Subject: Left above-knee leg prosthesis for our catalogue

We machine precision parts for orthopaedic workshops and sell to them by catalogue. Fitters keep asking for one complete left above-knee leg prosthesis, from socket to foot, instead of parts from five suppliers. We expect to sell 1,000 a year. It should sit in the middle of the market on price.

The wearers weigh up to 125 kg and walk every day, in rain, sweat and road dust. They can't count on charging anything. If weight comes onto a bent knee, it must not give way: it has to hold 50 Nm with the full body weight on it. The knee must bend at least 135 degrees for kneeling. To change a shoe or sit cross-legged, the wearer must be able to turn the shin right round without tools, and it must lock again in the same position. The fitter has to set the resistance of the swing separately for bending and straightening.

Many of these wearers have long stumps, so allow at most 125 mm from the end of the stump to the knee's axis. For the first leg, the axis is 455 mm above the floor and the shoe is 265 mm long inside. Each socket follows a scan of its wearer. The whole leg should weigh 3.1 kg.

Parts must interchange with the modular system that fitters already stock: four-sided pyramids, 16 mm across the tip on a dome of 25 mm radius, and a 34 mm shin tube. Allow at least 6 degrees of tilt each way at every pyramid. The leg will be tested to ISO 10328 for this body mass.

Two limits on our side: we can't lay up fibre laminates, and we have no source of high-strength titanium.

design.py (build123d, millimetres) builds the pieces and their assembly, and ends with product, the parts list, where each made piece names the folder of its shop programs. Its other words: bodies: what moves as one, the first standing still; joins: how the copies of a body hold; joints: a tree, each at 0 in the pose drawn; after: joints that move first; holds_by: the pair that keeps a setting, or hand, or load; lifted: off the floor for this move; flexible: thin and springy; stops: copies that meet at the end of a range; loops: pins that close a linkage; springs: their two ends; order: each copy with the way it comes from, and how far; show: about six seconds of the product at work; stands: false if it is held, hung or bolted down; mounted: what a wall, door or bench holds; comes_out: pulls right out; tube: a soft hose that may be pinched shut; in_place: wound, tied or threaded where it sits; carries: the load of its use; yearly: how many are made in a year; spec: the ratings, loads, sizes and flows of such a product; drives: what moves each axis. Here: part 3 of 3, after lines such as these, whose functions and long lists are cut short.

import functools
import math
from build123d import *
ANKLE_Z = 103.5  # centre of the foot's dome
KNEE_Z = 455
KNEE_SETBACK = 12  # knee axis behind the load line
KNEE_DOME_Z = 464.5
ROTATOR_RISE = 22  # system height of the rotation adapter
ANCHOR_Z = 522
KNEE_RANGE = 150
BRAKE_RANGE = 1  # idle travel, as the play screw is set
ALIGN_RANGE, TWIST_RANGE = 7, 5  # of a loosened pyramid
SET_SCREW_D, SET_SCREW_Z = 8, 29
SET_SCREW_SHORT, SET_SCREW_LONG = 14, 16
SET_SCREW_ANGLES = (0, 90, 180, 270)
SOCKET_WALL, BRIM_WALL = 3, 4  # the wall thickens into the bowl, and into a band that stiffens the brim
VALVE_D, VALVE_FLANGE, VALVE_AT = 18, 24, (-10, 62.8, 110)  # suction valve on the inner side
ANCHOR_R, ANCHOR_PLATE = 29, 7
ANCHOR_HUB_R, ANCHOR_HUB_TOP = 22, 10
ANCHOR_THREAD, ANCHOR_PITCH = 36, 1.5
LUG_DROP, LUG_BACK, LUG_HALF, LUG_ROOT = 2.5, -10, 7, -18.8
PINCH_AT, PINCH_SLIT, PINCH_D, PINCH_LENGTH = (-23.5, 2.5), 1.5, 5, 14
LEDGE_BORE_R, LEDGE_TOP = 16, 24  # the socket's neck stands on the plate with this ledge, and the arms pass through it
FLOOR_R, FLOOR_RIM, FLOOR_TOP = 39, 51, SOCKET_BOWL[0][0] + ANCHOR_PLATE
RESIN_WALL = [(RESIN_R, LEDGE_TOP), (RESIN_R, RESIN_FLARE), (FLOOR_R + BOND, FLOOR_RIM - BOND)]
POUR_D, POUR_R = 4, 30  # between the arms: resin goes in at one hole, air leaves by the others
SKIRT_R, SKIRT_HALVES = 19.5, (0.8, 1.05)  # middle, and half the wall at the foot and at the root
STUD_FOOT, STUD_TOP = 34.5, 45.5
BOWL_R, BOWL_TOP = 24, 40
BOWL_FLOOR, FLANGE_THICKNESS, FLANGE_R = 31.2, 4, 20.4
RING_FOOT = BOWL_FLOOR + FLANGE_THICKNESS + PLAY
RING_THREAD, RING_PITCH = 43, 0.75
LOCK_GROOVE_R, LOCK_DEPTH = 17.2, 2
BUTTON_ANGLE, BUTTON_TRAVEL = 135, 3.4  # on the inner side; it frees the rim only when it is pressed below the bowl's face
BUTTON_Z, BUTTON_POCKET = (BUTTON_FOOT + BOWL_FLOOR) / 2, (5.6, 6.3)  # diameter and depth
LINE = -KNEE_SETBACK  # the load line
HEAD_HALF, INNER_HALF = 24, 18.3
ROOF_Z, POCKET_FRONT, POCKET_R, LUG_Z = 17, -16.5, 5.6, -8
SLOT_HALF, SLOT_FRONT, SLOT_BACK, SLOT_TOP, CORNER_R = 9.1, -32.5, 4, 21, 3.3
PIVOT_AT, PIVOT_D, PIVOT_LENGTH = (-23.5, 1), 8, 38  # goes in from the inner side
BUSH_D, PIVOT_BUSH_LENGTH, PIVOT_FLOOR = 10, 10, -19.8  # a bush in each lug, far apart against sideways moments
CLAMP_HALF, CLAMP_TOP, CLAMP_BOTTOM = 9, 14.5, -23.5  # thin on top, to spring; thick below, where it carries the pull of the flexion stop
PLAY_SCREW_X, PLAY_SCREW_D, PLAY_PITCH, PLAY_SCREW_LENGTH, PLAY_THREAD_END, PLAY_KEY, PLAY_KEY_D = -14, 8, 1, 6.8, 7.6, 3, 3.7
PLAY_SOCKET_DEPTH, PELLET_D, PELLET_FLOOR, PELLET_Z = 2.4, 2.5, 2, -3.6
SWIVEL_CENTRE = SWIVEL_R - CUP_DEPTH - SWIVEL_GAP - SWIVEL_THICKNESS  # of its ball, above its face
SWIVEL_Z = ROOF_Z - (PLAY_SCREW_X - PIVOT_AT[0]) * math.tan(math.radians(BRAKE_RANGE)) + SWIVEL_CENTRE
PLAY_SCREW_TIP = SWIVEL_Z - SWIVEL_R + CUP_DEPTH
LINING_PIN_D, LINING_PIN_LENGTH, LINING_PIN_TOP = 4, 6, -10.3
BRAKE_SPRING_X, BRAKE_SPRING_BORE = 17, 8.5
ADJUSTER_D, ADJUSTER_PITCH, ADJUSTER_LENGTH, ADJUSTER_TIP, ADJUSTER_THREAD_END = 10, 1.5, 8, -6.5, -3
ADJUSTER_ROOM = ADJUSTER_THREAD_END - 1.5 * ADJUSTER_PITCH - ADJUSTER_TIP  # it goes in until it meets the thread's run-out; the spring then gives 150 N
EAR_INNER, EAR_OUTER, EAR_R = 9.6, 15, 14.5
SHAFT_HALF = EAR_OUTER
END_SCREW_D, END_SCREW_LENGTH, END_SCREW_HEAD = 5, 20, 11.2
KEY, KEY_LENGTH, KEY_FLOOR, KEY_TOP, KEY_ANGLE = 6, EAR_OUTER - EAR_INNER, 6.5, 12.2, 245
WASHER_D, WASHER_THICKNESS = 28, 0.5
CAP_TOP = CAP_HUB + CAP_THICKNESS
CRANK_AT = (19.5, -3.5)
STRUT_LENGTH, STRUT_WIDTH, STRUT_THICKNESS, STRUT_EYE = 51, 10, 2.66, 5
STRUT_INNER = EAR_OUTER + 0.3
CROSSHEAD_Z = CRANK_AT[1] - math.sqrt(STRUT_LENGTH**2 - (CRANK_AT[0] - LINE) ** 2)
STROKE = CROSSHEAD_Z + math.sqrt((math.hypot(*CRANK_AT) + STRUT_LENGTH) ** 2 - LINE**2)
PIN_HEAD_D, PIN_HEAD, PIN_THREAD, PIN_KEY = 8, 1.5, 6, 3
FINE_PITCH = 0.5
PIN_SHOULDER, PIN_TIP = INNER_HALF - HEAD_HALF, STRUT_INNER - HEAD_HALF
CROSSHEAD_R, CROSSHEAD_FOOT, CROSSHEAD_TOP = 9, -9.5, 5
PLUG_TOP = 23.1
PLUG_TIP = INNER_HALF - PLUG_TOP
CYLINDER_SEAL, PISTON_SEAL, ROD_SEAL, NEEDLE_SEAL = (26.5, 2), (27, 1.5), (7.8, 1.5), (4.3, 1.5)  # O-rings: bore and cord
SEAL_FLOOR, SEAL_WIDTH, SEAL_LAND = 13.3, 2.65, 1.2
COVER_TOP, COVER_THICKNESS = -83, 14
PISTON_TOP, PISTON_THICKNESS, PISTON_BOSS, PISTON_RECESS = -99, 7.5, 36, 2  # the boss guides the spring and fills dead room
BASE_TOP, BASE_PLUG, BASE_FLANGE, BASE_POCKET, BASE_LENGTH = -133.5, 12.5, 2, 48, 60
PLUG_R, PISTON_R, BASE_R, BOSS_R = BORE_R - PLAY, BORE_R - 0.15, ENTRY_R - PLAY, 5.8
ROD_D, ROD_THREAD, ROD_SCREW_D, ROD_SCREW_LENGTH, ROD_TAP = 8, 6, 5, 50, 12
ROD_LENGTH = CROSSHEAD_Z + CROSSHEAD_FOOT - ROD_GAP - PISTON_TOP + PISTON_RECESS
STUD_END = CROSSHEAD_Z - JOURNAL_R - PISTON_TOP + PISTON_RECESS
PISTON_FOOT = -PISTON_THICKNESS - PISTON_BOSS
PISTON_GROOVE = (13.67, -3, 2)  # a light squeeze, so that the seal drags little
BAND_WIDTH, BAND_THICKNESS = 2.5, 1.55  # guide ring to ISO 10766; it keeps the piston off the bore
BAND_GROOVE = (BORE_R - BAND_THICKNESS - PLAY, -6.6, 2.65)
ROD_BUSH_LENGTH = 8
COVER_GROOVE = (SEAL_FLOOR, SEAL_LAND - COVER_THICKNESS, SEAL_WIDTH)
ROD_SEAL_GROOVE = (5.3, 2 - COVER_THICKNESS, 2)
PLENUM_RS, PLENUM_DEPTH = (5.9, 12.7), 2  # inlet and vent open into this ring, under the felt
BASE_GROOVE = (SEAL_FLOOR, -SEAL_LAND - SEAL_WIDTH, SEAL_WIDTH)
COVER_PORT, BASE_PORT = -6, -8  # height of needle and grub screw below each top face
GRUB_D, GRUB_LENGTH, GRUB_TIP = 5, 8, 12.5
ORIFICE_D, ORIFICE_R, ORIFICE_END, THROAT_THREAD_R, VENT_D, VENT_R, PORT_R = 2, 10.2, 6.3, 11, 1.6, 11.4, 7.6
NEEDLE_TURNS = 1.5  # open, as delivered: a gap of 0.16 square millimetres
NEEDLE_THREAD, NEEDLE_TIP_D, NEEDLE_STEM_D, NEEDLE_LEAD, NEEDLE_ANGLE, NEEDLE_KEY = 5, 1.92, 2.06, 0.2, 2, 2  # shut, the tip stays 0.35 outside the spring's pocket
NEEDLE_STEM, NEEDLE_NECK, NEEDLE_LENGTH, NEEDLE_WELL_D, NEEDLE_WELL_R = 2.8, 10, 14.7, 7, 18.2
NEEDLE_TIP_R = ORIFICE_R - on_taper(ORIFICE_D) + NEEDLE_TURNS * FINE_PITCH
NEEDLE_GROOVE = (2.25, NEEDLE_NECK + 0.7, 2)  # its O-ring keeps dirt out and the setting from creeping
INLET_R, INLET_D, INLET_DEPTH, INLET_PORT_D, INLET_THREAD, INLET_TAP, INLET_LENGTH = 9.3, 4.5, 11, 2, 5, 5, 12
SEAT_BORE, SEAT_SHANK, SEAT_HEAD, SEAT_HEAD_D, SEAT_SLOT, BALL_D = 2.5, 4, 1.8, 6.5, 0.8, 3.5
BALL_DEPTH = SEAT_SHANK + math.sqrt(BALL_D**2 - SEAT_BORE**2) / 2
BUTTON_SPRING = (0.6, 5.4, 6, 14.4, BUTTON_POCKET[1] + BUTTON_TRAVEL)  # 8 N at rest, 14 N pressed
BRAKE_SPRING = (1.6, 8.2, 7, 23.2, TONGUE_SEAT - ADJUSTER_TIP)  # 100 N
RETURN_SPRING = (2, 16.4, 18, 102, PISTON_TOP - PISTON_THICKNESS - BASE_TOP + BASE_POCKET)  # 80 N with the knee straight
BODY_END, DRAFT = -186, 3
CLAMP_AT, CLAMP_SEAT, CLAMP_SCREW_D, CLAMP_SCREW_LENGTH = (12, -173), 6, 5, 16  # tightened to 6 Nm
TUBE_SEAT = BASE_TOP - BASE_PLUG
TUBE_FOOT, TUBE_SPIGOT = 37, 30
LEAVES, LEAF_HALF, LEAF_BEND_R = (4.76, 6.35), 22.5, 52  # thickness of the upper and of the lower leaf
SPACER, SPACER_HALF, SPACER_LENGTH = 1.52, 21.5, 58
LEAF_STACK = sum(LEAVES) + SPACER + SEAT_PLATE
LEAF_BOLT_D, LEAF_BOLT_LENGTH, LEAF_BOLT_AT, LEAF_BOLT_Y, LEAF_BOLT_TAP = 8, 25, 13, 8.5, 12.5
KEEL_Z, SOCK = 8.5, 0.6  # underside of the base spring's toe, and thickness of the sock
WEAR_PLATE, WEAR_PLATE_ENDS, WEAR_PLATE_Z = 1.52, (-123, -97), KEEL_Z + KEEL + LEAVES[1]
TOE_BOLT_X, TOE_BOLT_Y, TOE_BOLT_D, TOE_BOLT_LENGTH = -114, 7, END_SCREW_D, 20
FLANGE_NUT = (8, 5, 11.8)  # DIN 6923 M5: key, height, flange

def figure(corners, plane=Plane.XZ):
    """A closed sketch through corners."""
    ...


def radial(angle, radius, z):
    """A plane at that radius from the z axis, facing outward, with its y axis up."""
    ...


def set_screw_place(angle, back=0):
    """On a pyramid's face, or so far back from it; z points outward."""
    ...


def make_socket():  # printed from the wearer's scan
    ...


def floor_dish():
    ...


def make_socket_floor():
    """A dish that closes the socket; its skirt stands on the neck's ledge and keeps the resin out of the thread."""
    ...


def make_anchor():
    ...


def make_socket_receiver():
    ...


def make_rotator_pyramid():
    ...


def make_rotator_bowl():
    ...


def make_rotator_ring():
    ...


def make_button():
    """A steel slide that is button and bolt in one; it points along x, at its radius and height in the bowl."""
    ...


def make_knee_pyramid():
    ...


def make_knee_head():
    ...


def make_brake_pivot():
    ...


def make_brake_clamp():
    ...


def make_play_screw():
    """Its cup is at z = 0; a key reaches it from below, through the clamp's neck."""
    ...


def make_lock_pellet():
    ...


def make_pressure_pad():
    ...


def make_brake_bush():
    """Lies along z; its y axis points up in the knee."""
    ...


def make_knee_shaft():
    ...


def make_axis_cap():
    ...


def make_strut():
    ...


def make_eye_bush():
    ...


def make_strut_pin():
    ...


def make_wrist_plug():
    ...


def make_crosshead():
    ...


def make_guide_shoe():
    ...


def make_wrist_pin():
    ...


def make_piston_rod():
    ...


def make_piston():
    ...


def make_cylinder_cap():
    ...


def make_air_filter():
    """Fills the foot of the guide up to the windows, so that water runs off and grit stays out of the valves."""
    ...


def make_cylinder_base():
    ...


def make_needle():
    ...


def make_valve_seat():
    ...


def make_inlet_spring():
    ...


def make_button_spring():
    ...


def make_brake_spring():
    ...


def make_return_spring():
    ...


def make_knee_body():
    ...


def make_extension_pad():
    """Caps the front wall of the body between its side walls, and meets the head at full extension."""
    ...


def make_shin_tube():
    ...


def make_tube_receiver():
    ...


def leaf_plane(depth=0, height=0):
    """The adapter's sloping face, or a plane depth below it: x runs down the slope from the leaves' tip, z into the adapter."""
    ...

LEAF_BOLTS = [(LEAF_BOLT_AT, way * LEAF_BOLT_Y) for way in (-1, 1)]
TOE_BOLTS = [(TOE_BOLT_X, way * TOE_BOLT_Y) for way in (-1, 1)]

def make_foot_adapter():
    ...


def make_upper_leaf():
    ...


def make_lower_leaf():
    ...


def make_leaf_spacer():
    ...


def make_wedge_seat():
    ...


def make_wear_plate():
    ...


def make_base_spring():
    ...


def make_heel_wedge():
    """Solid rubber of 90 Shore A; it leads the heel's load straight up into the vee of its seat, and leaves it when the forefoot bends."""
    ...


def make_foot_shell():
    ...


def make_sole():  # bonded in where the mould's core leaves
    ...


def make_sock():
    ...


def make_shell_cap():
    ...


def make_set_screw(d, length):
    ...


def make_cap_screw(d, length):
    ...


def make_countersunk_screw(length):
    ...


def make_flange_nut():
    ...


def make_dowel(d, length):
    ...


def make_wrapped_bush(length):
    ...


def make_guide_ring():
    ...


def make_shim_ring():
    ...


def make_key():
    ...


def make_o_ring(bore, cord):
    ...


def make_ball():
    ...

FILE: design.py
def make_resin():
    """Fills the neck of the socket above its ledge, round and through the anchor's arms, and plugs the holes in the floor."""
    plugs = [(POUR_R + POUR_D, FLOOR_RIM), (POUR_R + POUR_D, FLOOR_TOP), (SKIRT_R, FLOOR_TOP)]
    with BuildPart() as resin:
        revolve(figure([(SKIRT_R, LEDGE_TOP), *RESIN_WALL, *plugs]), Axis.Z)
        for shape in (floor_dish(), make_anchor(), make_socket_floor()):
            add(shape, mode=Mode.SUBTRACT)
    return resin.part


def make_suction_valve():
    with BuildPart() as valve:
        flange = [(VALVE_FLANGE / 2, 0), (VALVE_FLANGE / 2, 3), (VALVE_FLANGE / 2 - 2, 5, -2), (5, 5), (5, 7), (0, 7)]
        revolve(figure([(0, -SOCKET_WALL - 1), (VALVE_D / 2, -SOCKET_WALL - 1), (VALVE_D / 2, 0), *flange]), Axis.Z)
    return valve.part


# Places
ACROSS, BACK_ACROSS, UPSIDE_DOWN = Rot(90, 0, 0), Rot(-90, 0, 0), Rot(180, 0, 0)
SIDES = (ACROSS, BACK_ACROSS)  # z points to the outer side, then to the inner side
ANKLE, KNEE_DOME, ROTATOR_DOME = Pos(0, 0, ANKLE_Z), Pos(0, 0, KNEE_DOME_Z), Pos(0, 0, KNEE_DOME_Z + ROTATOR_RISE)
ANCHOR, SOCKET = Pos(0, 0, ANCHOR_Z), Pos(0, 0, ANCHOR_Z + ANCHOR_PLATE)
KNEE, CYLINDER = Pos(KNEE_SETBACK, 0, KNEE_Z), Pos(0, 0, KNEE_Z)
PIVOT, CRANK = KNEE * Pos(PIVOT_AT[0], 0, PIVOT_AT[1]), KNEE * Pos(CRANK_AT[0], 0, CRANK_AT[1])
PLAY_SCREW = KNEE * Pos(PLAY_SCREW_X, 0, PLAY_SCREW_TIP)
CROSSHEAD = CYLINDER * Pos(0, 0, CROSSHEAD_Z)
STRUT = KNEE * ACROSS * Pos((CRANK_AT[0] + LINE) / 2, (CRANK_AT[1] + CROSSHEAD_Z) / 2) * Rot(0, 0, math.degrees(math.atan2(CRANK_AT[1] - CROSSHEAD_Z, CRANK_AT[0] - LINE)))
SHAFT = KNEE * ACROSS * Rot(0, 0, KEY_ANGLE)
BUTTON = KNEE_DOME * radial(BUTTON_ANGLE, LOCK_GROOVE_R, BUTTON_Z).location
BUTTON_SPRING_PLACE = BUTTON * Pos(0, 0, -BUTTON_TRAVEL)
BRAKE_SPRING_PLACE = KNEE * Pos(BRAKE_SPRING_X, 0, ADJUSTER_TIP)
RETURN_SPRING_PLACE = CYLINDER * Pos(0, 0, BASE_TOP - BASE_POCKET)
PORTS = (COVER_TOP + COVER_PORT, BASE_TOP + BASE_PORT)
NEEDLES = [CYLINDER * radial(0, NEEDLE_TIP_R, z).location for z in PORTS]
INLETS = [CYLINDER * Pos(-INLET_R, 0, COVER_TOP - PLENUM_DEPTH), CYLINDER * Pos(0, 0, BASE_TOP - BASE_LENGTH) * UPSIDE_DOWN]
SEALS = [top + groove[1] + SEAL_WIDTH / 2 for top, groove in ((COVER_TOP, COVER_GROOVE), (BASE_TOP, BASE_GROOVE))]
LONG_SET_SCREWS = [ROTATOR_DOME * set_screw_place(angle, SET_SCREW_LONG) for angle in SET_SCREW_ANGLES]
SHORT_SET_SCREWS = [dome * set_screw_place(angle, SET_SCREW_SHORT) for dome in (KNEE_DOME, ANKLE) for angle in SET_SCREW_ANGLES]
UNDER_LEAVES = leaf_plane(LEAF_STACK, ANKLE_Z).location

if __name__ == "__main__":
    strut, strut_pin, axis_cap, needle, valve_seat, eye_bush = make_strut(), make_strut_pin(), make_axis_cap(), make_needle(), make_valve_seat(), make_eye_bush()
    inlet_spring, ball, pivot_bush, shim_ring, key = make_inlet_spring(), make_ball(), make_wrapped_bush(PIVOT_BUSH_LENGTH), make_shim_ring(), make_key()
    long_set_screw, set_screw, grub_screw = make_set_screw(SET_SCREW_D, SET_SCREW_LONG), make_set_screw(SET_SCREW_D, SET_SCREW_SHORT), make_set_screw(GRUB_D, GRUB_LENGTH)
    axis_screw, toe_bolt = make_countersunk_screw(END_SCREW_LENGTH), make_countersunk_screw(TOE_BOLT_LENGTH)
    flange_nut, leaf_bolt = make_flange_nut(), make_cap_screw(LEAF_BOLT_D, LEAF_BOLT_LENGTH)
    cylinder_seal, needle_seal = make_o_ring(*CYLINDER_SEAL), make_o_ring(*NEEDLE_SEAL)
    assembly = Compound(children=[
        SOCKET * make_socket(),  # Socket-1
        ANCHOR * make_socket_floor(),  # Socket floor-1
        ANCHOR * make_resin(),  # Resin-1
        SOCKET * Pos(VALVE_AT) * BACK_ACROSS * make_suction_valve(),  # Suction valve-1
        ANCHOR * make_anchor(),  # Anchor-1
        ANCHOR * Pos(PINCH_AT[0], -LUG_HALF, PINCH_AT[1]) * ACROSS * make_cap_screw(PINCH_D, PINCH_LENGTH),  # Pinch screw-1
        ROTATOR_DOME * make_socket_receiver(),  # Socket receiver-1
        *[place * long_set_screw for place in LONG_SET_SCREWS],  # Long set screw
        *[place * set_screw for place in SHORT_SET_SCREWS],  # Set screw
        ROTATOR_DOME * make_rotator_pyramid(),  # Rotator pyramid-1
        KNEE_DOME * make_rotator_bowl(),  # Rotator bowl-1
        KNEE_DOME * make_rotator_ring(),  # Rotator ring-1
        KNEE_DOME * Rot(0, 0, BUTTON_ANGLE) * make_button(),  # Release button-1

        BUTTON_SPRING_PLACE * make_button_spring(),  # Button spring-1
        KNEE_DOME * make_knee_pyramid(),  # Knee pyramid-1
        KNEE * make_knee_head(),  # Knee head-1
        PIVOT * Pos(0, -PIVOT_LENGTH / 2, 0) * BACK_ACROSS * make_brake_pivot(),  # Brake pivot-1
        *[PIVOT * way * Pos(0, 0, SLOT_HALF) * pivot_bush for way in SIDES],  # Pivot bush
        KNEE * make_brake_clamp(),  # Brake clamp-1
        KNEE * ACROSS * make_brake_bush(),  # Brake bush-1
        KNEE * Pos(0, 0, LINING_PIN_TOP - LINING_PIN_LENGTH) * make_dowel(LINING_PIN_D, LINING_PIN_LENGTH),  # Bush pin-1
        PLAY_SCREW * make_play_screw(),  # Play screw-1
        PLAY_SCREW * radial(90, PELLET_FLOOR, PELLET_Z).location * make_lock_pellet(),  # Lock pellet-1
        KNEE * Pos(PLAY_SCREW_X, 0, SWIVEL_Z) * Rot(0, BRAKE_RANGE, 0) * Pos(0, 0, -SWIVEL_CENTRE) * make_pressure_pad(),  # Pressure pad-1
        BRAKE_SPRING_PLACE * make_brake_spring(),  # Brake spring-1
        BRAKE_SPRING_PLACE * Pos(0, 0, -ADJUSTER_LENGTH) * UPSIDE_DOWN * make_set_screw(ADJUSTER_D, ADJUSTER_LENGTH),  # Brake adjuster-1
        SHAFT * make_knee_shaft(),  # Knee shaft-1
        *[SHAFT * Pos(KEY_FLOOR, 0, way * (SHAFT_HALF - KEY_LENGTH / 2)) * key for way in (1, -1)],  # Shaft key
        *[KNEE * way * Pos(0, 0, (CLAMP_HALF + EAR_INNER - WASHER_THICKNESS) / 2) * shim_ring for way in SIDES],  # Thrust washer
        *[KNEE * way * Pos(0, 0, SHAFT_HALF) * axis_cap for way in SIDES],  # Axis cap
        *[KNEE * way * Pos(0, 0, SHAFT_HALF + CAP_TOP) * axis_screw for way in SIDES],  # Axis screw
        *[CRANK * way * Pos(0, 0, HEAD_HALF) * strut_pin for way in SIDES],  # Strut pin
        *[STRUT * Pos(0, 0, z) * strut for z in (STRUT_INNER, -STRUT_INNER - STRUT_THICKNESS)],  # Strut
        *[STRUT * Pos(x, 0, way * (STRUT_INNER + STRUT_THICKNESS / 2)) * eye_bush for way in (1, -1) for x in (STRUT_LENGTH / 2, -STRUT_LENGTH / 2)],  # Eye bush
        CROSSHEAD * make_crosshead(),  # Crosshead-1
        CROSSHEAD * make_guide_shoe(),  # Guide shoe-1
        CROSSHEAD * ACROSS * make_wrist_pin(),  # Wrist pin-1
        CROSSHEAD * BACK_ACROSS * Pos(0, 0, PLUG_TOP) * make_wrist_plug(),  # Wrist plug-1
        CYLINDER * Pos(0, 0, PISTON_TOP - PISTON_RECESS) * make_piston_rod(),  # Piston rod-1
        CYLINDER * Pos(0, 0, PISTON_TOP) * make_piston(),  # Piston-1
        CYLINDER * Pos(0, 0, PISTON_TOP + PISTON_GROOVE[1] + PISTON_GROOVE[2] / 2) * make_o_ring(*PISTON_SEAL),  # Piston seal-1
        CYLINDER * Pos(0, 0, PISTON_TOP + BAND_GROOVE[1] + BAND_GROOVE[2] / 2) * make_guide_ring(),  # Guide ring-1
        CYLINDER * Pos(0, 0, PISTON_TOP + PISTON_FOOT) * UPSIDE_DOWN * make_cap_screw(ROD_SCREW_D, ROD_SCREW_LENGTH),  # Piston screw-1
        CYLINDER * Pos(0, 0, COVER_TOP) * make_cylinder_cap(),  # Cylinder cap-1
        CYLINDER * Pos(0, 0, COVER_TOP) * make_air_filter(),  # Air filter-1
        CYLINDER * Pos(0, 0, COVER_TOP - ROD_BUSH_LENGTH) * make_wrapped_bush(ROD_BUSH_LENGTH),  # Rod bush-1
        CYLINDER * Pos(0, 0, COVER_TOP + ROD_SEAL_GROOVE[1] + ROD_SEAL_GROOVE[2] / 2) * make_o_ring(*ROD_SEAL),  # Rod seal-1
        CYLINDER * Pos(0, 0, BASE_TOP) * make_cylinder_base(),  # Cylinder base-1
        *[CYLINDER * Pos(0, 0, z) * cylinder_seal for z in SEALS],  # Cylinder seal
        *[CYLINDER * radial(90, GRUB_TIP + GRUB_LENGTH, z).location * grub_screw for z in PORTS],  # Grub screw
        *[place * needle for place in NEEDLES],  # Throttle needle
        *[place * Pos(0, 0, NEEDLE_GROOVE[1] + NEEDLE_GROOVE[2] / 2) * needle_seal for place in NEEDLES],  # Needle seal
        *[place * valve_seat for place in INLETS],  # Valve seat
        *[place * Pos(0, 0, -BALL_DEPTH) * ball for place in INLETS],  # Valve ball
        *[place * Pos(0, 0, -INLET_DEPTH) * inlet_spring for place in INLETS],  # Valve spring
        RETURN_SPRING_PLACE * make_return_spring(),  # Return spring-1
        KNEE * make_knee_body(),  # Knee body-1
        KNEE * make_extension_pad(),  # Extension pad-1
        KNEE * Pos(CLAMP_AT[0], -CLAMP_SEAT, CLAMP_AT[1]) * ACROSS * make_cap_screw(CLAMP_SCREW_D, CLAMP_SCREW_LENGTH),  # Tube clamp screw-1
        ANKLE * Pos(0, 0, TUBE_FOOT) * make_shin_tube(),  # Shin tube-1
        ANKLE * make_tube_receiver(),  # Tube receiver-1
        ANKLE * make_foot_adapter(),  # Foot adapter-1
        Pos(0, 0, 0) * make_upper_leaf(),  # Upper leaf-1
        Pos(0, 0, 0) * make_lower_leaf(),  # Lower leaf-1
        leaf_plane(LEAVES[0] + SPACER, ANKLE_Z).location * make_leaf_spacer(),  # Leaf spacer-1
        UNDER_LEAVES * make_wedge_seat(),  # Wedge seat-1
        *[UNDER_LEAVES * Pos(spot) * UPSIDE_DOWN * leaf_bolt for spot in LEAF_BOLTS],  # Leaf bolt
        Pos(0, 0, 0) * make_base_spring(),  # Base spring-1
        *[Pos(*spot, KEEL_Z) * UPSIDE_DOWN * toe_bolt for spot in TOE_BOLTS],  # Toe bolt
        Pos(0, 0, WEAR_PLATE_Z) * make_wear_plate(),  # Wear plate-1
        *[Pos(*spot, WEAR_PLATE_Z + WEAR_PLATE) * flange_nut for spot in TOE_BOLTS],  # Toe nut
        Pos(0, 0, 0) * make_heel_wedge(),  # Heel wedge-1
        Pos(0, 0, 0) * make_sock(),  # Sock-1
        Pos(0, 0, 0) * make_foot_shell(),  # Foot shell-1
        Pos(0, 0, 0) * make_sole(),  # Sole-1
        Pos(0, 0, 0) * make_shell_cap(),  # Shell cap-1
    ])


def at(place, z=0):
    """The point z along a place's axis."""
    return [round(v, 3) for v in (place * Pos(0, 0, z)).position]


def way_of(place, sign=1):
    return [round(sign * v, 5) for v in place.z_axis.direction]


def copies(name, *numbers):
    return [f"{name}-{number}" for number in numbers]


def made(folder, material, finish, *threads):
    return {"folder": folder, "material": material, "finish": finish, **({"threads": list(threads)} if threads else {})}


def thread(male, d, pitch, place, start, end):
    return {"male": male, "d": d, "pitch": pitch, "from": at(place, start), "to": at(place, end)}


def turned(travel, pitch):
    """Whole degrees that move a screw so far."""
    return int(360 * travel / pitch)


def put(names, way, travel):
    return {"put": [names] if isinstance(names, str) else names, "from": way, "travel": travel}


def group(name, first, *steps):
    return {"group": name, "steps": [{"put": [first]}, *steps]}


def stretch(name):
    """An O-ring is stretched over the land and drops into its groove."""
    return {"put": [name], "in_place": "opened"}


ORIGIN, ABOVE, BELOW, BEHIND, OUTSIDE, INSIDE = Location(), [0, 0, 1], [0, 0, -1], [1, 0, 0], [0, -1, 0], [0, 1, 0]
FLEXION = [0, -1, 0]  # the shin swings back
ALUMINIUM, HIGH_STRENGTH, STAINLESS = "aluminium 6061-T6", "aluminium 7075-T6", "stainless steel 304"
HARDENING = "stainless steel 420"
LEAF_STEEL = "alloy steel 42CrMo4"
KNEE_BLUE, SILVER, BLACK = (f"{colour} anodised" for colour in ("#0b1450", "#c9cbc8", "#141416"))
SLATE = "#2c3e55 paint"
BACK_OFF = 1260  # degrees that free a pyramid for its whole tilt
WIDE_OPEN = 900  # degrees that take a needle out of its orifice
SET_SCREWS = [*copies("Long set screw", 1, 2, 3, 4), *copies("Set screw", *range(1, 9))]
SET_SCREW_JOINTS = [f"{station} screw {side_name}" for station in ("socket", "knee", "ankle") for side_name in ("back", "inner", "front", "outer")]
SET_SCREW_PLACES = [*LONG_SET_SCREWS, *SHORT_SET_SCREWS]
VALVES = ("extension", "flexion")
LOCKED = {"socket alignment.tilt": 0, "knee alignment.tilt": 0}  # the pyramids above the knee stay set while it bends


def alignment(name, station, on, moves, dome, pyramid_copy):
    """A pyramid joint: it tilts once its four set screws are backed off."""
    screws, tilt = slice(4 * station, 4 * station + 4), [-ALIGN_RANGE, ALIGN_RANGE]
    return {
        "name": name, "type": "ball", "on": on, "moves": moves, "at": at(dome), "axis": ABOVE, "range": {"tilt": tilt, "lean": tilt, "turn": [-TWIST_RANGE, TWIST_RANGE]},
        "after": dict.fromkeys(SET_SCREW_JOINTS[screws], BACK_OFF), "holds_by": [SET_SCREWS[screws][0], pyramid_copy], "lifted": True,
    }


def tighten(station):
    return [put(SET_SCREWS[k], way_of(SET_SCREW_PLACES[k]), 25) for k in range(4 * station, 4 * station + 4)]


def swing(knee, seconds, brake=0):
    return {"move": {"knee": knee, "brake": brake, **LOCKED}, "seconds": seconds}


def inlet_valve(k):
    return [put(f"{name}-{k + 1}", way_of(INLETS[k]), 20) for name in ("Valve spring", "Valve ball", "Valve seat")]


def throttled(valve, chamber, vent):
    """The way of the air out of one chamber, past its needle."""
    return {"of": "air", "bar": 6, "in": at(chamber), "out": at(vent), "open": {f"{valve} valve": WIDE_OPEN}, "shut": {f"{valve} valve": -360 * NEEDLE_TURNS}}


product = {
    "name": "Modular above-knee leg prosthesis",
    "yearly": 1000,
    "pieces": {
        "Socket": made("socket", "PETG", "#c4915f paint"),
        "Socket floor": made("socket_floor", "ABS", "#c4915f plastic"),
        "Resin": {"bought": "two-part acrylic casting resin with filler, poured", "material": "acrylic", "finish": "#c4915f plastic", "grams": 52},
        "Suction valve": {"bought": "one-way expulsion valve for prosthetic sockets, 18 mm", "material": "ABS", "finish": "#c4915f plastic", "grams": 5},
        "Anchor": made("anchor", STAINLESS, "stainless steel", thread(False, ANCHOR_THREAD, ANCHOR_PITCH, ORIGIN, 0, ANCHOR_HUB_TOP)),
        "Pinch screw": {"bought": f"ISO4762 M{PINCH_D}x{PINCH_LENGTH}", "finish": "stainless steel"},
        "Socket receiver": made("socket_receiver", HARDENING, "stainless steel", thread(True, ANCHOR_THREAD, ANCHOR_PITCH, ORIGIN, STUD_FOOT, STUD_TOP)),
        "Long set screw": {"bought": f"ISO4026 M{SET_SCREW_D}x{SET_SCREW_LONG}", "finish": "stainless steel"},
        "Set screw": {"bought": f"ISO4026 M{SET_SCREW_D}x{SET_SCREW_SHORT}", "finish": "stainless steel"},
        "Rotator pyramid": made("rotator_pyramid", HARDENING, "stainless steel"),
        "Rotator bowl": made("rotator_bowl", HARDENING, SLATE, thread(False, RING_THREAD, RING_PITCH, ORIGIN, RING_FOOT, BOWL_TOP)),
        "Rotator ring": made("rotator_ring", HARDENING, SLATE, thread(True, RING_THREAD, RING_PITCH, ORIGIN, RING_FOOT, BOWL_TOP)),
        "Release button": made("release_button", HARDENING, "blackened steel"),
        "Button spring": made("button_spring", STAINLESS, "stainless steel"),
        "Knee pyramid": made("knee_pyramid", HARDENING, "stainless steel"),
        "Knee head": made(
            "knee_head", HIGH_STRENGTH, SILVER,
            *(thread(False, PIN_THREAD, FINE_PITCH, Pos(CRANK_AT[0], 0, CRANK_AT[1]) * way, INNER_HALF, HEAD_HALF - PIN_HEAD) for way in SIDES),
        ),
        "Brake pivot": made("brake_pivot", HARDENING, "ground steel"),
        **{
            name: {"bought": f"wrapped composite bush 8 x 10 x {length}", "material": "mild steel strip with sintered bronze and PTFE lining", "finish": "tin-plated steel", "grams": grams}
            for name, length, grams in (("Pivot bush", PIVOT_BUSH_LENGTH, 2.1), ("Rod bush", ROD_BUSH_LENGTH, 1.7))
        },
        "Brake clamp": made(
            "brake_clamp", "alloy steel 42CrMo4", "blackened steel", thread(False, PLAY_SCREW_D, PLAY_PITCH, Pos(PLAY_SCREW_X, 0, 0), PLAY_THREAD_END, CLAMP_TOP),
        ),
        "Brake bush": made("brake_bush", "phosphor bronze", "bronze"),
        "Bush pin": {"bought": f"ISO2338 {LINING_PIN_D}x{LINING_PIN_LENGTH}"},
        "Play screw": made("play_screw", HARDENING, "stainless steel", thread(True, PLAY_SCREW_D, PLAY_PITCH, ORIGIN, -PLAY_SCREW_LENGTH, 0)),
        "Lock pellet": made("lock_pellet", "PA6", "white plastic"),
        "Pressure pad": made("pressure_pad", "bearing steel 100Cr6", "blackened steel"),
        "Brake spring": made("brake_spring", "spring steel", "zinc steel"),
        "Brake adjuster": {"bought": f"ISO4026 M{ADJUSTER_D}x{ADJUSTER_LENGTH}"},
        "Knee shaft": made("knee_shaft", HARDENING, "ground steel"),
        "Shaft key": {"bought": f"key steel {KEY} x {KEY} h9, C45, DIN 6880, cut {KEY_LENGTH:g} long", "material": "steel C45", "finish": "steel", "grams": 1.5},
        "Thrust washer": {"bought": "shim ring 20 x 28 x 0.5, steel, DIN 988", "material": "steel strip, cold rolled", "finish": "steel", "grams": 1.184},
        "Axis cap": made("axis_cap", ALUMINIUM, KNEE_BLUE),
        "Axis screw": {"bought": f"ISO10642 M{END_SCREW_D}x{END_SCREW_LENGTH}", "finish": "stainless steel"},
        "Strut pin": made("strut_pin", HARDENING, "stainless steel", thread(True, PIN_THREAD, FINE_PITCH, ORIGIN, PIN_SHOULDER, -PIN_HEAD)),
        "Strut": made("strut", STAINLESS, "blackened steel"),
        "Eye bush": made("eye_bush", "phosphor bronze", "bronze"),
        "Crosshead": made("crosshead", HARDENING, "stainless steel", thread(False, ROD_THREAD, 1, ORIGIN, CROSSHEAD_FOOT, CROSSHEAD_TOP)),
        "Guide shoe": made("guide_shoe", "acetal (POM)", "black plastic"),
        "Wrist pin": made("wrist_pin", HARDENING, "ground steel"),
        "Wrist plug": made("wrist_plug", "stainless steel 303", "stainless steel", thread(True, PIN_THREAD, FINE_PITCH, ORIGIN, PLUG_TIP, -PIN_HEAD)),
        "Piston rod": made("piston_rod", HARDENING, "ground steel", thread(True, ROD_THREAD, 1, ORIGIN, ROD_LENGTH, STUD_END)),
        "Piston": made("piston", ALUMINIUM, "#55565a anodised"),
        "Piston screw": {"bought": f"ISO4762 M{ROD_SCREW_D}x{ROD_SCREW_LENGTH}"},
        "Piston seal": {"bought": "ORING {}x{}".format(*PISTON_SEAL)},
        "Guide ring": {
            "bought": f"PTFE guide strip {BAND_WIDTH} x {BAND_THICKNESS}, ISO 10766, cut to length", "material": "PTFE", "finish": "#6b4a2b plastic", "grams": 0.7, "flexible": True,
        },
        "Cylinder cap": made(
            "cylinder_cap", ALUMINIUM, "aluminium", thread(False, INLET_THREAD, FINE_PITCH, Pos(-INLET_R, 0, -PLENUM_DEPTH), -INLET_TAP, 0),
            thread(False, NEEDLE_THREAD, FINE_PITCH, radial(0, 0, COVER_PORT).location, THROAT_THREAD_R, PLUG_R),
        ),
        "Air filter": made("air_filter", "felt", "grey felt"),
        "Cylinder base": made(
            "cylinder_base", ALUMINIUM, "aluminium", thread(False, INLET_THREAD, FINE_PITCH, ORIGIN, -BASE_LENGTH, INLET_TAP - BASE_LENGTH),
            thread(False, NEEDLE_THREAD, FINE_PITCH, radial(0, 0, BASE_PORT).location, THROAT_THREAD_R, BASE_R),
        ),
        "Cylinder seal": {"bought": "ORING {}x{}".format(*CYLINDER_SEAL)},
        "Rod seal": {"bought": "ORING {}x{}".format(*ROD_SEAL)},
        "Needle seal": {"bought": "ORING {}x{}".format(*NEEDLE_SEAL)},
        "Grub screw": {"bought": f"ISO4026 M{GRUB_D}x{GRUB_LENGTH}"},
        "Throttle needle": made("throttle_needle", "brass C360", "brass", thread(True, NEEDLE_THREAD, FINE_PITCH, ORIGIN, NEEDLE_STEM, NEEDLE_NECK)),
        "Valve seat": made("valve_seat", "brass C360", "brass", thread(True, INLET_THREAD, FINE_PITCH, ORIGIN, -SEAT_SHANK, 0)),
        "Valve ball": {"bought": f"BALL {BALL_D}"},
        "Valve spring": made("valve_spring", STAINLESS, "stainless steel"),
        "Return spring": made("return_spring", "spring steel", "spring steel"),
        "Knee body": made(
            "knee_body", HIGH_STRENGTH, KNEE_BLUE, thread(False, PIN_THREAD, FINE_PITCH, Pos(LINE, 0, CROSSHEAD_Z) * BACK_ACROSS, INNER_HALF, PLUG_TOP - PIN_HEAD),
        ),
        "Extension pad": made("extension_pad", "TPU", "#0b1450 rubber"),
        "Tube clamp screw": {"bought": f"ISO4762 M{CLAMP_SCREW_D}x{CLAMP_SCREW_LENGTH}", "finish": "stainless steel"},
        "Shin tube": made("shin_tube", HIGH_STRENGTH, "aluminium"),
        "Tube receiver": made("tube_receiver", HARDENING, "stainless steel"),
        "Foot adapter": made("foot_adapter", HARDENING, "#77787a steel"),
        "Upper leaf": made("upper_leaf", LEAF_STEEL, "black paint"),
        "Lower leaf": made("lower_leaf", LEAF_STEEL, "black paint"),
        "Base spring": made("base_spring", "spring steel", "black paint"),
        "Wear plate": made("wear_plate", "phosphor bronze", "bronze"),
        "Leaf spacer": made("leaf_spacer", HIGH_STRENGTH, BLACK),
        "Wedge seat": made("wedge_seat", HIGH_STRENGTH, BLACK),
        "Leaf bolt": {"bought": f"ISO4762 M{LEAF_BOLT_D}x{LEAF_BOLT_LENGTH}", "finish": "stainless steel"},
        "Toe bolt": {"bought": f"ISO10642 M{TOE_BOLT_D}x{TOE_BOLT_LENGTH}", "finish": "stainless steel"},
        "Toe nut": {
            "bought": "flange nut M5, smooth, class 8, zinc plated, DIN 6923", "material": "steel, class 8", "finish": "zinc steel", "grams": 2.1,
            "threads": [thread(False, TOE_BOLT_D, 0.8, ORIGIN, 0, FLANGE_NUT[1])],
        },
        "Heel wedge": made("heel_wedge", "rubber NR", "dark grey rubber"),
        "Sock": {"bought": "knitted polyethylene-fibre sock for prosthetic feet, size 25", "material": "fabric", "finish": "black fabric", "grams": 12},
        "Foot shell": made("foot_shell", "foam", "#b5835a plastic"),
        "Sole": made("sole", "foam", "#b5835a plastic"),
        "Shell cap": made("shell_cap", "TPU", "#d2a983 plastic"),
    },
    "bodies": {
        "socket": ["Socket-1", "Socket floor-1", "Resin-1", "Suction valve-1", "Anchor-1", "Pinch screw-1", "Socket receiver-1"],
        **{joint: [screw] for joint, screw in zip(SET_SCREW_JOINTS, SET_SCREWS)},
        "rotator pyramid": ["Rotator pyramid-1"],
        "rotator bowl": ["Rotator bowl-1", "Rotator ring-1", "Button spring-1"],
        "button": ["Release button-1"],
        "head": ["Knee head-1", "Knee pyramid-1", *copies("Pivot bush", 1, 2), *copies("Strut pin", 1, 2)],
        "brake clamp": ["Brake clamp-1", "Brake bush-1", "Bush pin-1", "Brake spring-1", "Brake pivot-1"],
        "play screw": ["Play screw-1", "Lock pellet-1", "Pressure pad-1"],
        "brake adjuster": ["Brake adjuster-1"],
        "shin": [
            "Knee body-1", "Extension pad-1", "Knee shaft-1", "Cylinder cap-1", "Cylinder base-1", "Rod bush-1", "Rod seal-1", "Return spring-1", "Tube clamp screw-1",
            "Air filter-1", "Wrist plug-1", *copies("Cylinder seal", 1, 2),
            *(copy for name in ("Shaft key", "Thrust washer", "Axis cap", "Axis screw", "Grub screw", "Valve seat", "Valve ball", "Valve spring") for copy in copies(name, 1, 2)),
        ],
        "outer strut": ["Strut-1", *copies("Eye bush", 1, 2)],
        "inner strut": ["Strut-2", *copies("Eye bush", 3, 4)],
        "piston": ["Crosshead-1", "Guide shoe-1", "Wrist pin-1", "Piston rod-1", "Piston-1", "Piston screw-1", "Piston seal-1", "Guide ring-1"],
        **{f"{valve} needle": [f"Throttle needle-{k}", f"Needle seal-{k}"] for k, valve in enumerate(VALVES, 1)},
        "tube": ["Shin tube-1", "Tube receiver-1"],
        "foot": [
            "Foot adapter-1", "Upper leaf-1", "Lower leaf-1", "Leaf spacer-1", "Wedge seat-1", "Base spring-1", "Heel wedge-1", "Sock-1", "Foot shell-1", "Sole-1",
            "Shell cap-1", "Wear plate-1", *(copy for name in ("Leaf bolt", "Toe bolt", "Toe nut") for copy in copies(name, 1, 2)),
        ],
    },
    "joins": [
        ["Anchor-1", "Socket-1", "glue"], ["Socket floor-1", "Socket-1", "glue"], ["Suction valve-1", "Socket-1", "glue"], ["Anchor-1", "Socket receiver-1", "clamp"],
        *(["Resin-1", name, "glue"] for name in ("Socket-1", "Anchor-1", "Socket floor-1")),
        *([name, "Knee head-1", "press"] for name in ("Knee pyramid-1", *copies("Pivot bush", 1, 2))), ["Air filter-1", "Cylinder cap-1", "glue"],
        ["Knee shaft-1", "Knee body-1", "press"], ["Brake pivot-1", "Brake clamp-1", "press"], ["Lock pellet-1", "Play screw-1", "press"],
        ["Pressure pad-1", "Play screw-1", "rests"], *([f"Eye bush-{k}", f"Strut-{(k + 1) // 2}", "press"] for k in range(1, 5)),
        ["Brake bush-1", "Brake clamp-1", "glue"], ["Bush pin-1", "Brake clamp-1", "press"], ["Rod bush-1", "Cylinder cap-1", "press"], ["Extension pad-1", "Knee body-1", "glue"],
        ["Tube receiver-1", "Shin tube-1", "glue"], ["Heel wedge-1", "Base spring-1", "glue"], ["Sole-1", "Foot shell-1", "glue"], ["Shell cap-1", "Foot shell-1", "snap"],
    ],
    "joints": [
        *(
            {
                "name": name, "type": "screw", "on": ("socket", "rotator bowl", "tube")[k // 4], "moves": name, "at": at(place), "axis": way_of(place),
                "pitch": 1.25, "range": [0, 15 * 360], "comes_out": True,
            }
            for k, (name, place) in enumerate(zip(SET_SCREW_JOINTS, SET_SCREW_PLACES))
        ),
        alignment("socket alignment", 0, "socket", "rotator pyramid", ROTATOR_DOME, "Rotator pyramid-1"),
        {
            "name": "rotation", "type": "hinge", "on": "rotator pyramid", "moves": "rotator bowl", "at": at(KNEE_DOME, BOWL_FLOOR), "axis": ABOVE,
            "after": {"release": BUTTON_TRAVEL}, "holds_by": ["Release button-1", "Rotator pyramid-1"], "lifted": True,
        },
        {"name": "release", "type": "slide", "on": "rotator bowl", "moves": "button", "at": at(BUTTON), "axis": way_of(BUTTON, -1), "range": [0, BUTTON_TRAVEL]},
        alignment("knee alignment", 1, "rotator bowl", "head", KNEE_DOME, "Knee pyramid-1"),
        {
            "name": "brake", "type": "hinge", "on": "head", "moves": "brake clamp", "at": at(PIVOT), "axis": FLEXION, "range": [0, BRAKE_RANGE],
            "after": {"knee": 0, **LOCKED}, "lifted": True,
        },
        {
            "name": "brake play", "type": "screw", "on": "brake clamp", "moves": "play screw", "at": at(PLAY_SCREW), "axis": ABOVE, "pitch": PLAY_PITCH,
            "range": [turned(room, PLAY_PITCH) for room in (PLAY_THREAD_END + PLAY_SCREW_LENGTH - PLAY_SCREW_TIP, ROOF_Z + SWIVEL_CENTRE - SWIVEL_Z)],
        },
        {
            "name": "brake threshold", "type": "screw", "on": "brake clamp", "moves": "brake adjuster", "at": at(BRAKE_SPRING_PLACE, -ADJUSTER_LENGTH / 2), "axis": BELOW,
            "pitch": ADJUSTER_PITCH, "range": [turned(-ADJUSTER_ROOM, ADJUSTER_PITCH), 5 * 360], "comes_out": True,
        },
        {
            "name": "knee", "type": "hinge", "on": "brake clamp", "moves": "shin", "at": at(KNEE), "axis": FLEXION, "range": [0, KNEE_RANGE],
            "after": {"brake": 0, **LOCKED}, "holds_by": "hand", "lifted": True,
        },
        *(
            {"name": name, "type": "hinge", "on": "head", "moves": name, "at": at(CRANK * way, STRUT_INNER), "axis": FLEXION, "after": {"brake": 0, **LOCKED}}
            for name, way in zip(("outer strut", "inner strut"), SIDES)
        ),
        {
            "name": "piston", "type": "slide", "on": "shin", "moves": "piston", "at": at(CYLINDER, COVER_TOP), "axis": BELOW, "range": [0, round(STROKE, 1)],
            "after": {"brake": 0, **LOCKED},
        },

        *(
            {
                "name": f"{valve} valve", "type": "screw", "on": "shin", "moves": f"{valve} needle", "at": at(place, NEEDLE_NECK), "axis": way_of(place),
                "pitch": FINE_PITCH, "range": [-360 * NEEDLE_TURNS, 12 * 360], "comes_out": True,
            }
            for valve, place in zip(VALVES, NEEDLES)
        ),
        {
            "name": "toe-out", "type": "hinge", "on": "shin", "moves": "tube", "at": at(CYLINDER, BODY_END), "axis": ABOVE,
            "holds_by": ["Knee body-1", "Shin tube-1"], "lifted": True,
        },
        alignment("ankle alignment", 2, "tube", "foot", ANKLE, "Foot adapter-1"),
    ],
    "loops": [{"between": [name, "piston"], "at": at(CROSSHEAD * way, STRUT_INNER), "axis": FLEXION} for name, way in zip(("outer strut", "inner strut"), SIDES)],
    "stops": [
        {"joint": "knee", "at": 0, "between": ["Extension pad-1", "Knee head-1"]},
        {"joint": "knee", "at": KNEE_RANGE, "between": ["Knee body-1", "Knee head-1"]},
    ],
    "springs": [
        {"copy": "Button spring-1", "from": ["rotator bowl", at(BUTTON_SPRING_PLACE)], "to": ["button", at(BUTTON_SPRING_PLACE, BUTTON_SPRING[4])]},
        {"copy": "Brake spring-1", "from": ["brake adjuster", at(BRAKE_SPRING_PLACE)], "to": ["head", at(BRAKE_SPRING_PLACE, BRAKE_SPRING[4])]},
        {"copy": "Return spring-1", "from": ["shin", at(RETURN_SPRING_PLACE)], "to": ["piston", at(RETURN_SPRING_PLACE, RETURN_SPRING[4])]},
    ],
    "order": [
        {"put": ["Knee body-1"]},
        put("Extension pad-1", ABOVE, 40),
        group("crosshead", "Crosshead-1", put("Guide shoe-1", ABOVE, 20)),
        put("@crosshead", BELOW, 160),
        *(
            step for k, name in enumerate(("outer strut", "inner strut"), 1)
            for step in (group(name, f"Strut-{k}", put(copies("Eye bush", 2 * k - 1, 2 * k), INSIDE, 10)), put(f"@{name}", BEHIND, 60))
        ),
        put("Wrist pin-1", INSIDE, 50),
        put("Wrist plug-1", INSIDE, 15),
        group(
            "cylinder cap", "Cylinder cap-1", put("Rod bush-1", ABOVE, 15), stretch("Rod seal-1"), stretch("Cylinder seal-1"), *inlet_valve(0), put("Air filter-1", ABOVE, 10),
        ),
        put("@cylinder cap", BELOW, 120),
        put("Grub screw-1", INSIDE, 20),
        group("piston", "Piston-1", stretch("Piston seal-1"), stretch("Guide ring-1"), put("Piston rod-1", ABOVE, 10), put("Piston screw-1", BELOW, 25)),
        put("@piston", BELOW, 160),
        put("Return spring-1", BELOW, 100),
        group("cylinder base", "Cylinder base-1", stretch("Cylinder seal-2"), *inlet_valve(1)),
        put("@cylinder base", BELOW, 70),
        put("Grub screw-2", INSIDE, 20),
        *(
            step
            for k, valve in enumerate(VALVES, 1) for step in (group(f"{valve} needle", f"Throttle needle-{k}", stretch(f"Needle seal-{k}")), put(f"@{valve} needle", BEHIND, 30))
        ),
        group("play screw", "Play screw-1", put("Lock pellet-1", INSIDE, 10)),
        group("brake", "Brake clamp-1", put("Brake bush-1", OUTSIDE, 25), put("Bush pin-1", BELOW, 15), put("@play screw", ABOVE, 15), put("Pressure pad-1", ABOVE, 10)),
        group(
            "head", "Knee head-1", put("Knee pyramid-1", BELOW, 75), {"put": ["Pivot bush-1"], "path": [[0, SLOT_HALF + PIVOT_BUSH_LENGTH / 2, 0], [0, 0, -40]]},
            put("Pivot bush-2", INSIDE, 20), put("@brake", BELOW, 50), put("Brake pivot-1", INSIDE, 50),
            put("Brake spring-1", BELOW, 45), put("Brake adjuster-1", BELOW, 30),
        ),
        put("@head", ABOVE, 60),
        put(copies("Thrust washer", 1, 2), BEHIND, 50),
        group("shaft", "Knee shaft-1", put("Shaft key-1", OUTSIDE, 15)),  # the outer key clocks the shaft as it is pressed home
        put("@shaft", OUTSIDE, 50),
        put("Shaft key-2", INSIDE, 35),
        *(put(f"{name}-{k}", way, 35) for k, way in ((1, OUTSIDE), (2, INSIDE)) for name in ("Axis cap", "Axis screw", "Strut pin")),
        group("tube", "Tube receiver-1", put("Shin tube-1", ABOVE, 30)),
        put("@tube", BELOW, 50),
        put("Tube clamp screw-1", OUTSIDE, 30),
        group(
            "foot", "Base spring-1", put("Heel wedge-1", ABOVE, 20), put("Wedge seat-1", ABOVE, 20), put("Lower leaf-1", ABOVE, 20), put("Wear plate-1", ABOVE, 10),
            put(copies("Toe bolt", 1, 2), BELOW, 30), put(copies("Toe nut", 1, 2), ABOVE, 15), put("Leaf spacer-1", way_of(UNDER_LEAVES), 20), put("Upper leaf-1", ABOVE, 20),
            put("Foot adapter-1", way_of(UNDER_LEAVES), 20), put(copies("Leaf bolt", 1, 2), way_of(UNDER_LEAVES, -1), 40),
            put("Sock-1", BELOW, 100), put("Foot shell-1", ABOVE, 150), put("Sole-1", BELOW, 25), put("Shell cap-1", ABOVE, 60),
        ),
        put("@foot", BELOW, 25),
        *tighten(2),
        group("button", "Release button-1", put("Button spring-1", way_of(BUTTON, -1), 15)),
        group("rotator", "Rotator bowl-1", put("@button", way_of(BUTTON), 20), put("Rotator pyramid-1", ABOVE, 15), put("Rotator ring-1", ABOVE, 30)),
        put("@rotator", ABOVE, 25),
        *tighten(1),
        group(
            "socket", "Socket-1", put("Suction valve-1", INSIDE, 15), put("Anchor-1", BELOW, 50), put("Socket floor-1", ABOVE, 420), {"put": ["Resin-1"], "in_place": "poured"},
            put("Socket receiver-1", BELOW, 20), put("Pinch screw-1", OUTSIDE, 25),
        ),
        put("@socket", ABOVE, 25),
        *tighten(0),
    ],
    "drives": [],  # the wearer's hip moves it
    "show": [
        swing(0, 0.4, BRAKE_RANGE), swing(0, 0.3),
        swing(62, 0.6), swing(0, 0.5),  # a step
        swing(KNEE_RANGE, 1.1), swing(90, 0.5),  # kneeling, sitting
        {"move": {"release": BUTTON_TRAVEL}, "seconds": 0.2},  # the shin is turned up to change a shoe
        {"move": {"rotation": -90}, "seconds": 0.7},
        {"move": {"rotation": 0}, "seconds": 0.6},
        {"move": {"release": 0}, "seconds": 0.2},
        swing(0, 0.6),
    ],
    "stands": False,
    "mounted": ["Socket-1"],  # on the wearer's thigh
    "carries": [{"on": ["Sole-1"], "newtons": 1226, "way": ABOVE}],  # the floor's push under a wearer of 125 kg
    "spec": {
        "grams": 3100,
        "loads": [{"joint": "knee", "newton_metres": 50}, {"in": "Knee body-1", "bar": 20}],  # the air reaches that in a fast step with a valve shut
        "flows": [
            throttled("extension", CYLINDER * Pos(PORT_R, 0, COVER_TOP - COVER_THICKNESS + 1), CYLINDER * Pos(VENT_R, 0, COVER_TOP - PLENUM_DEPTH / 2)),
            throttled("flexion", CYLINDER * Pos(-VENT_R, 0, BASE_TOP + 3), CYLINDER * Pos(VENT_R, 0, TUBE_SEAT)),
        ],
    },
}
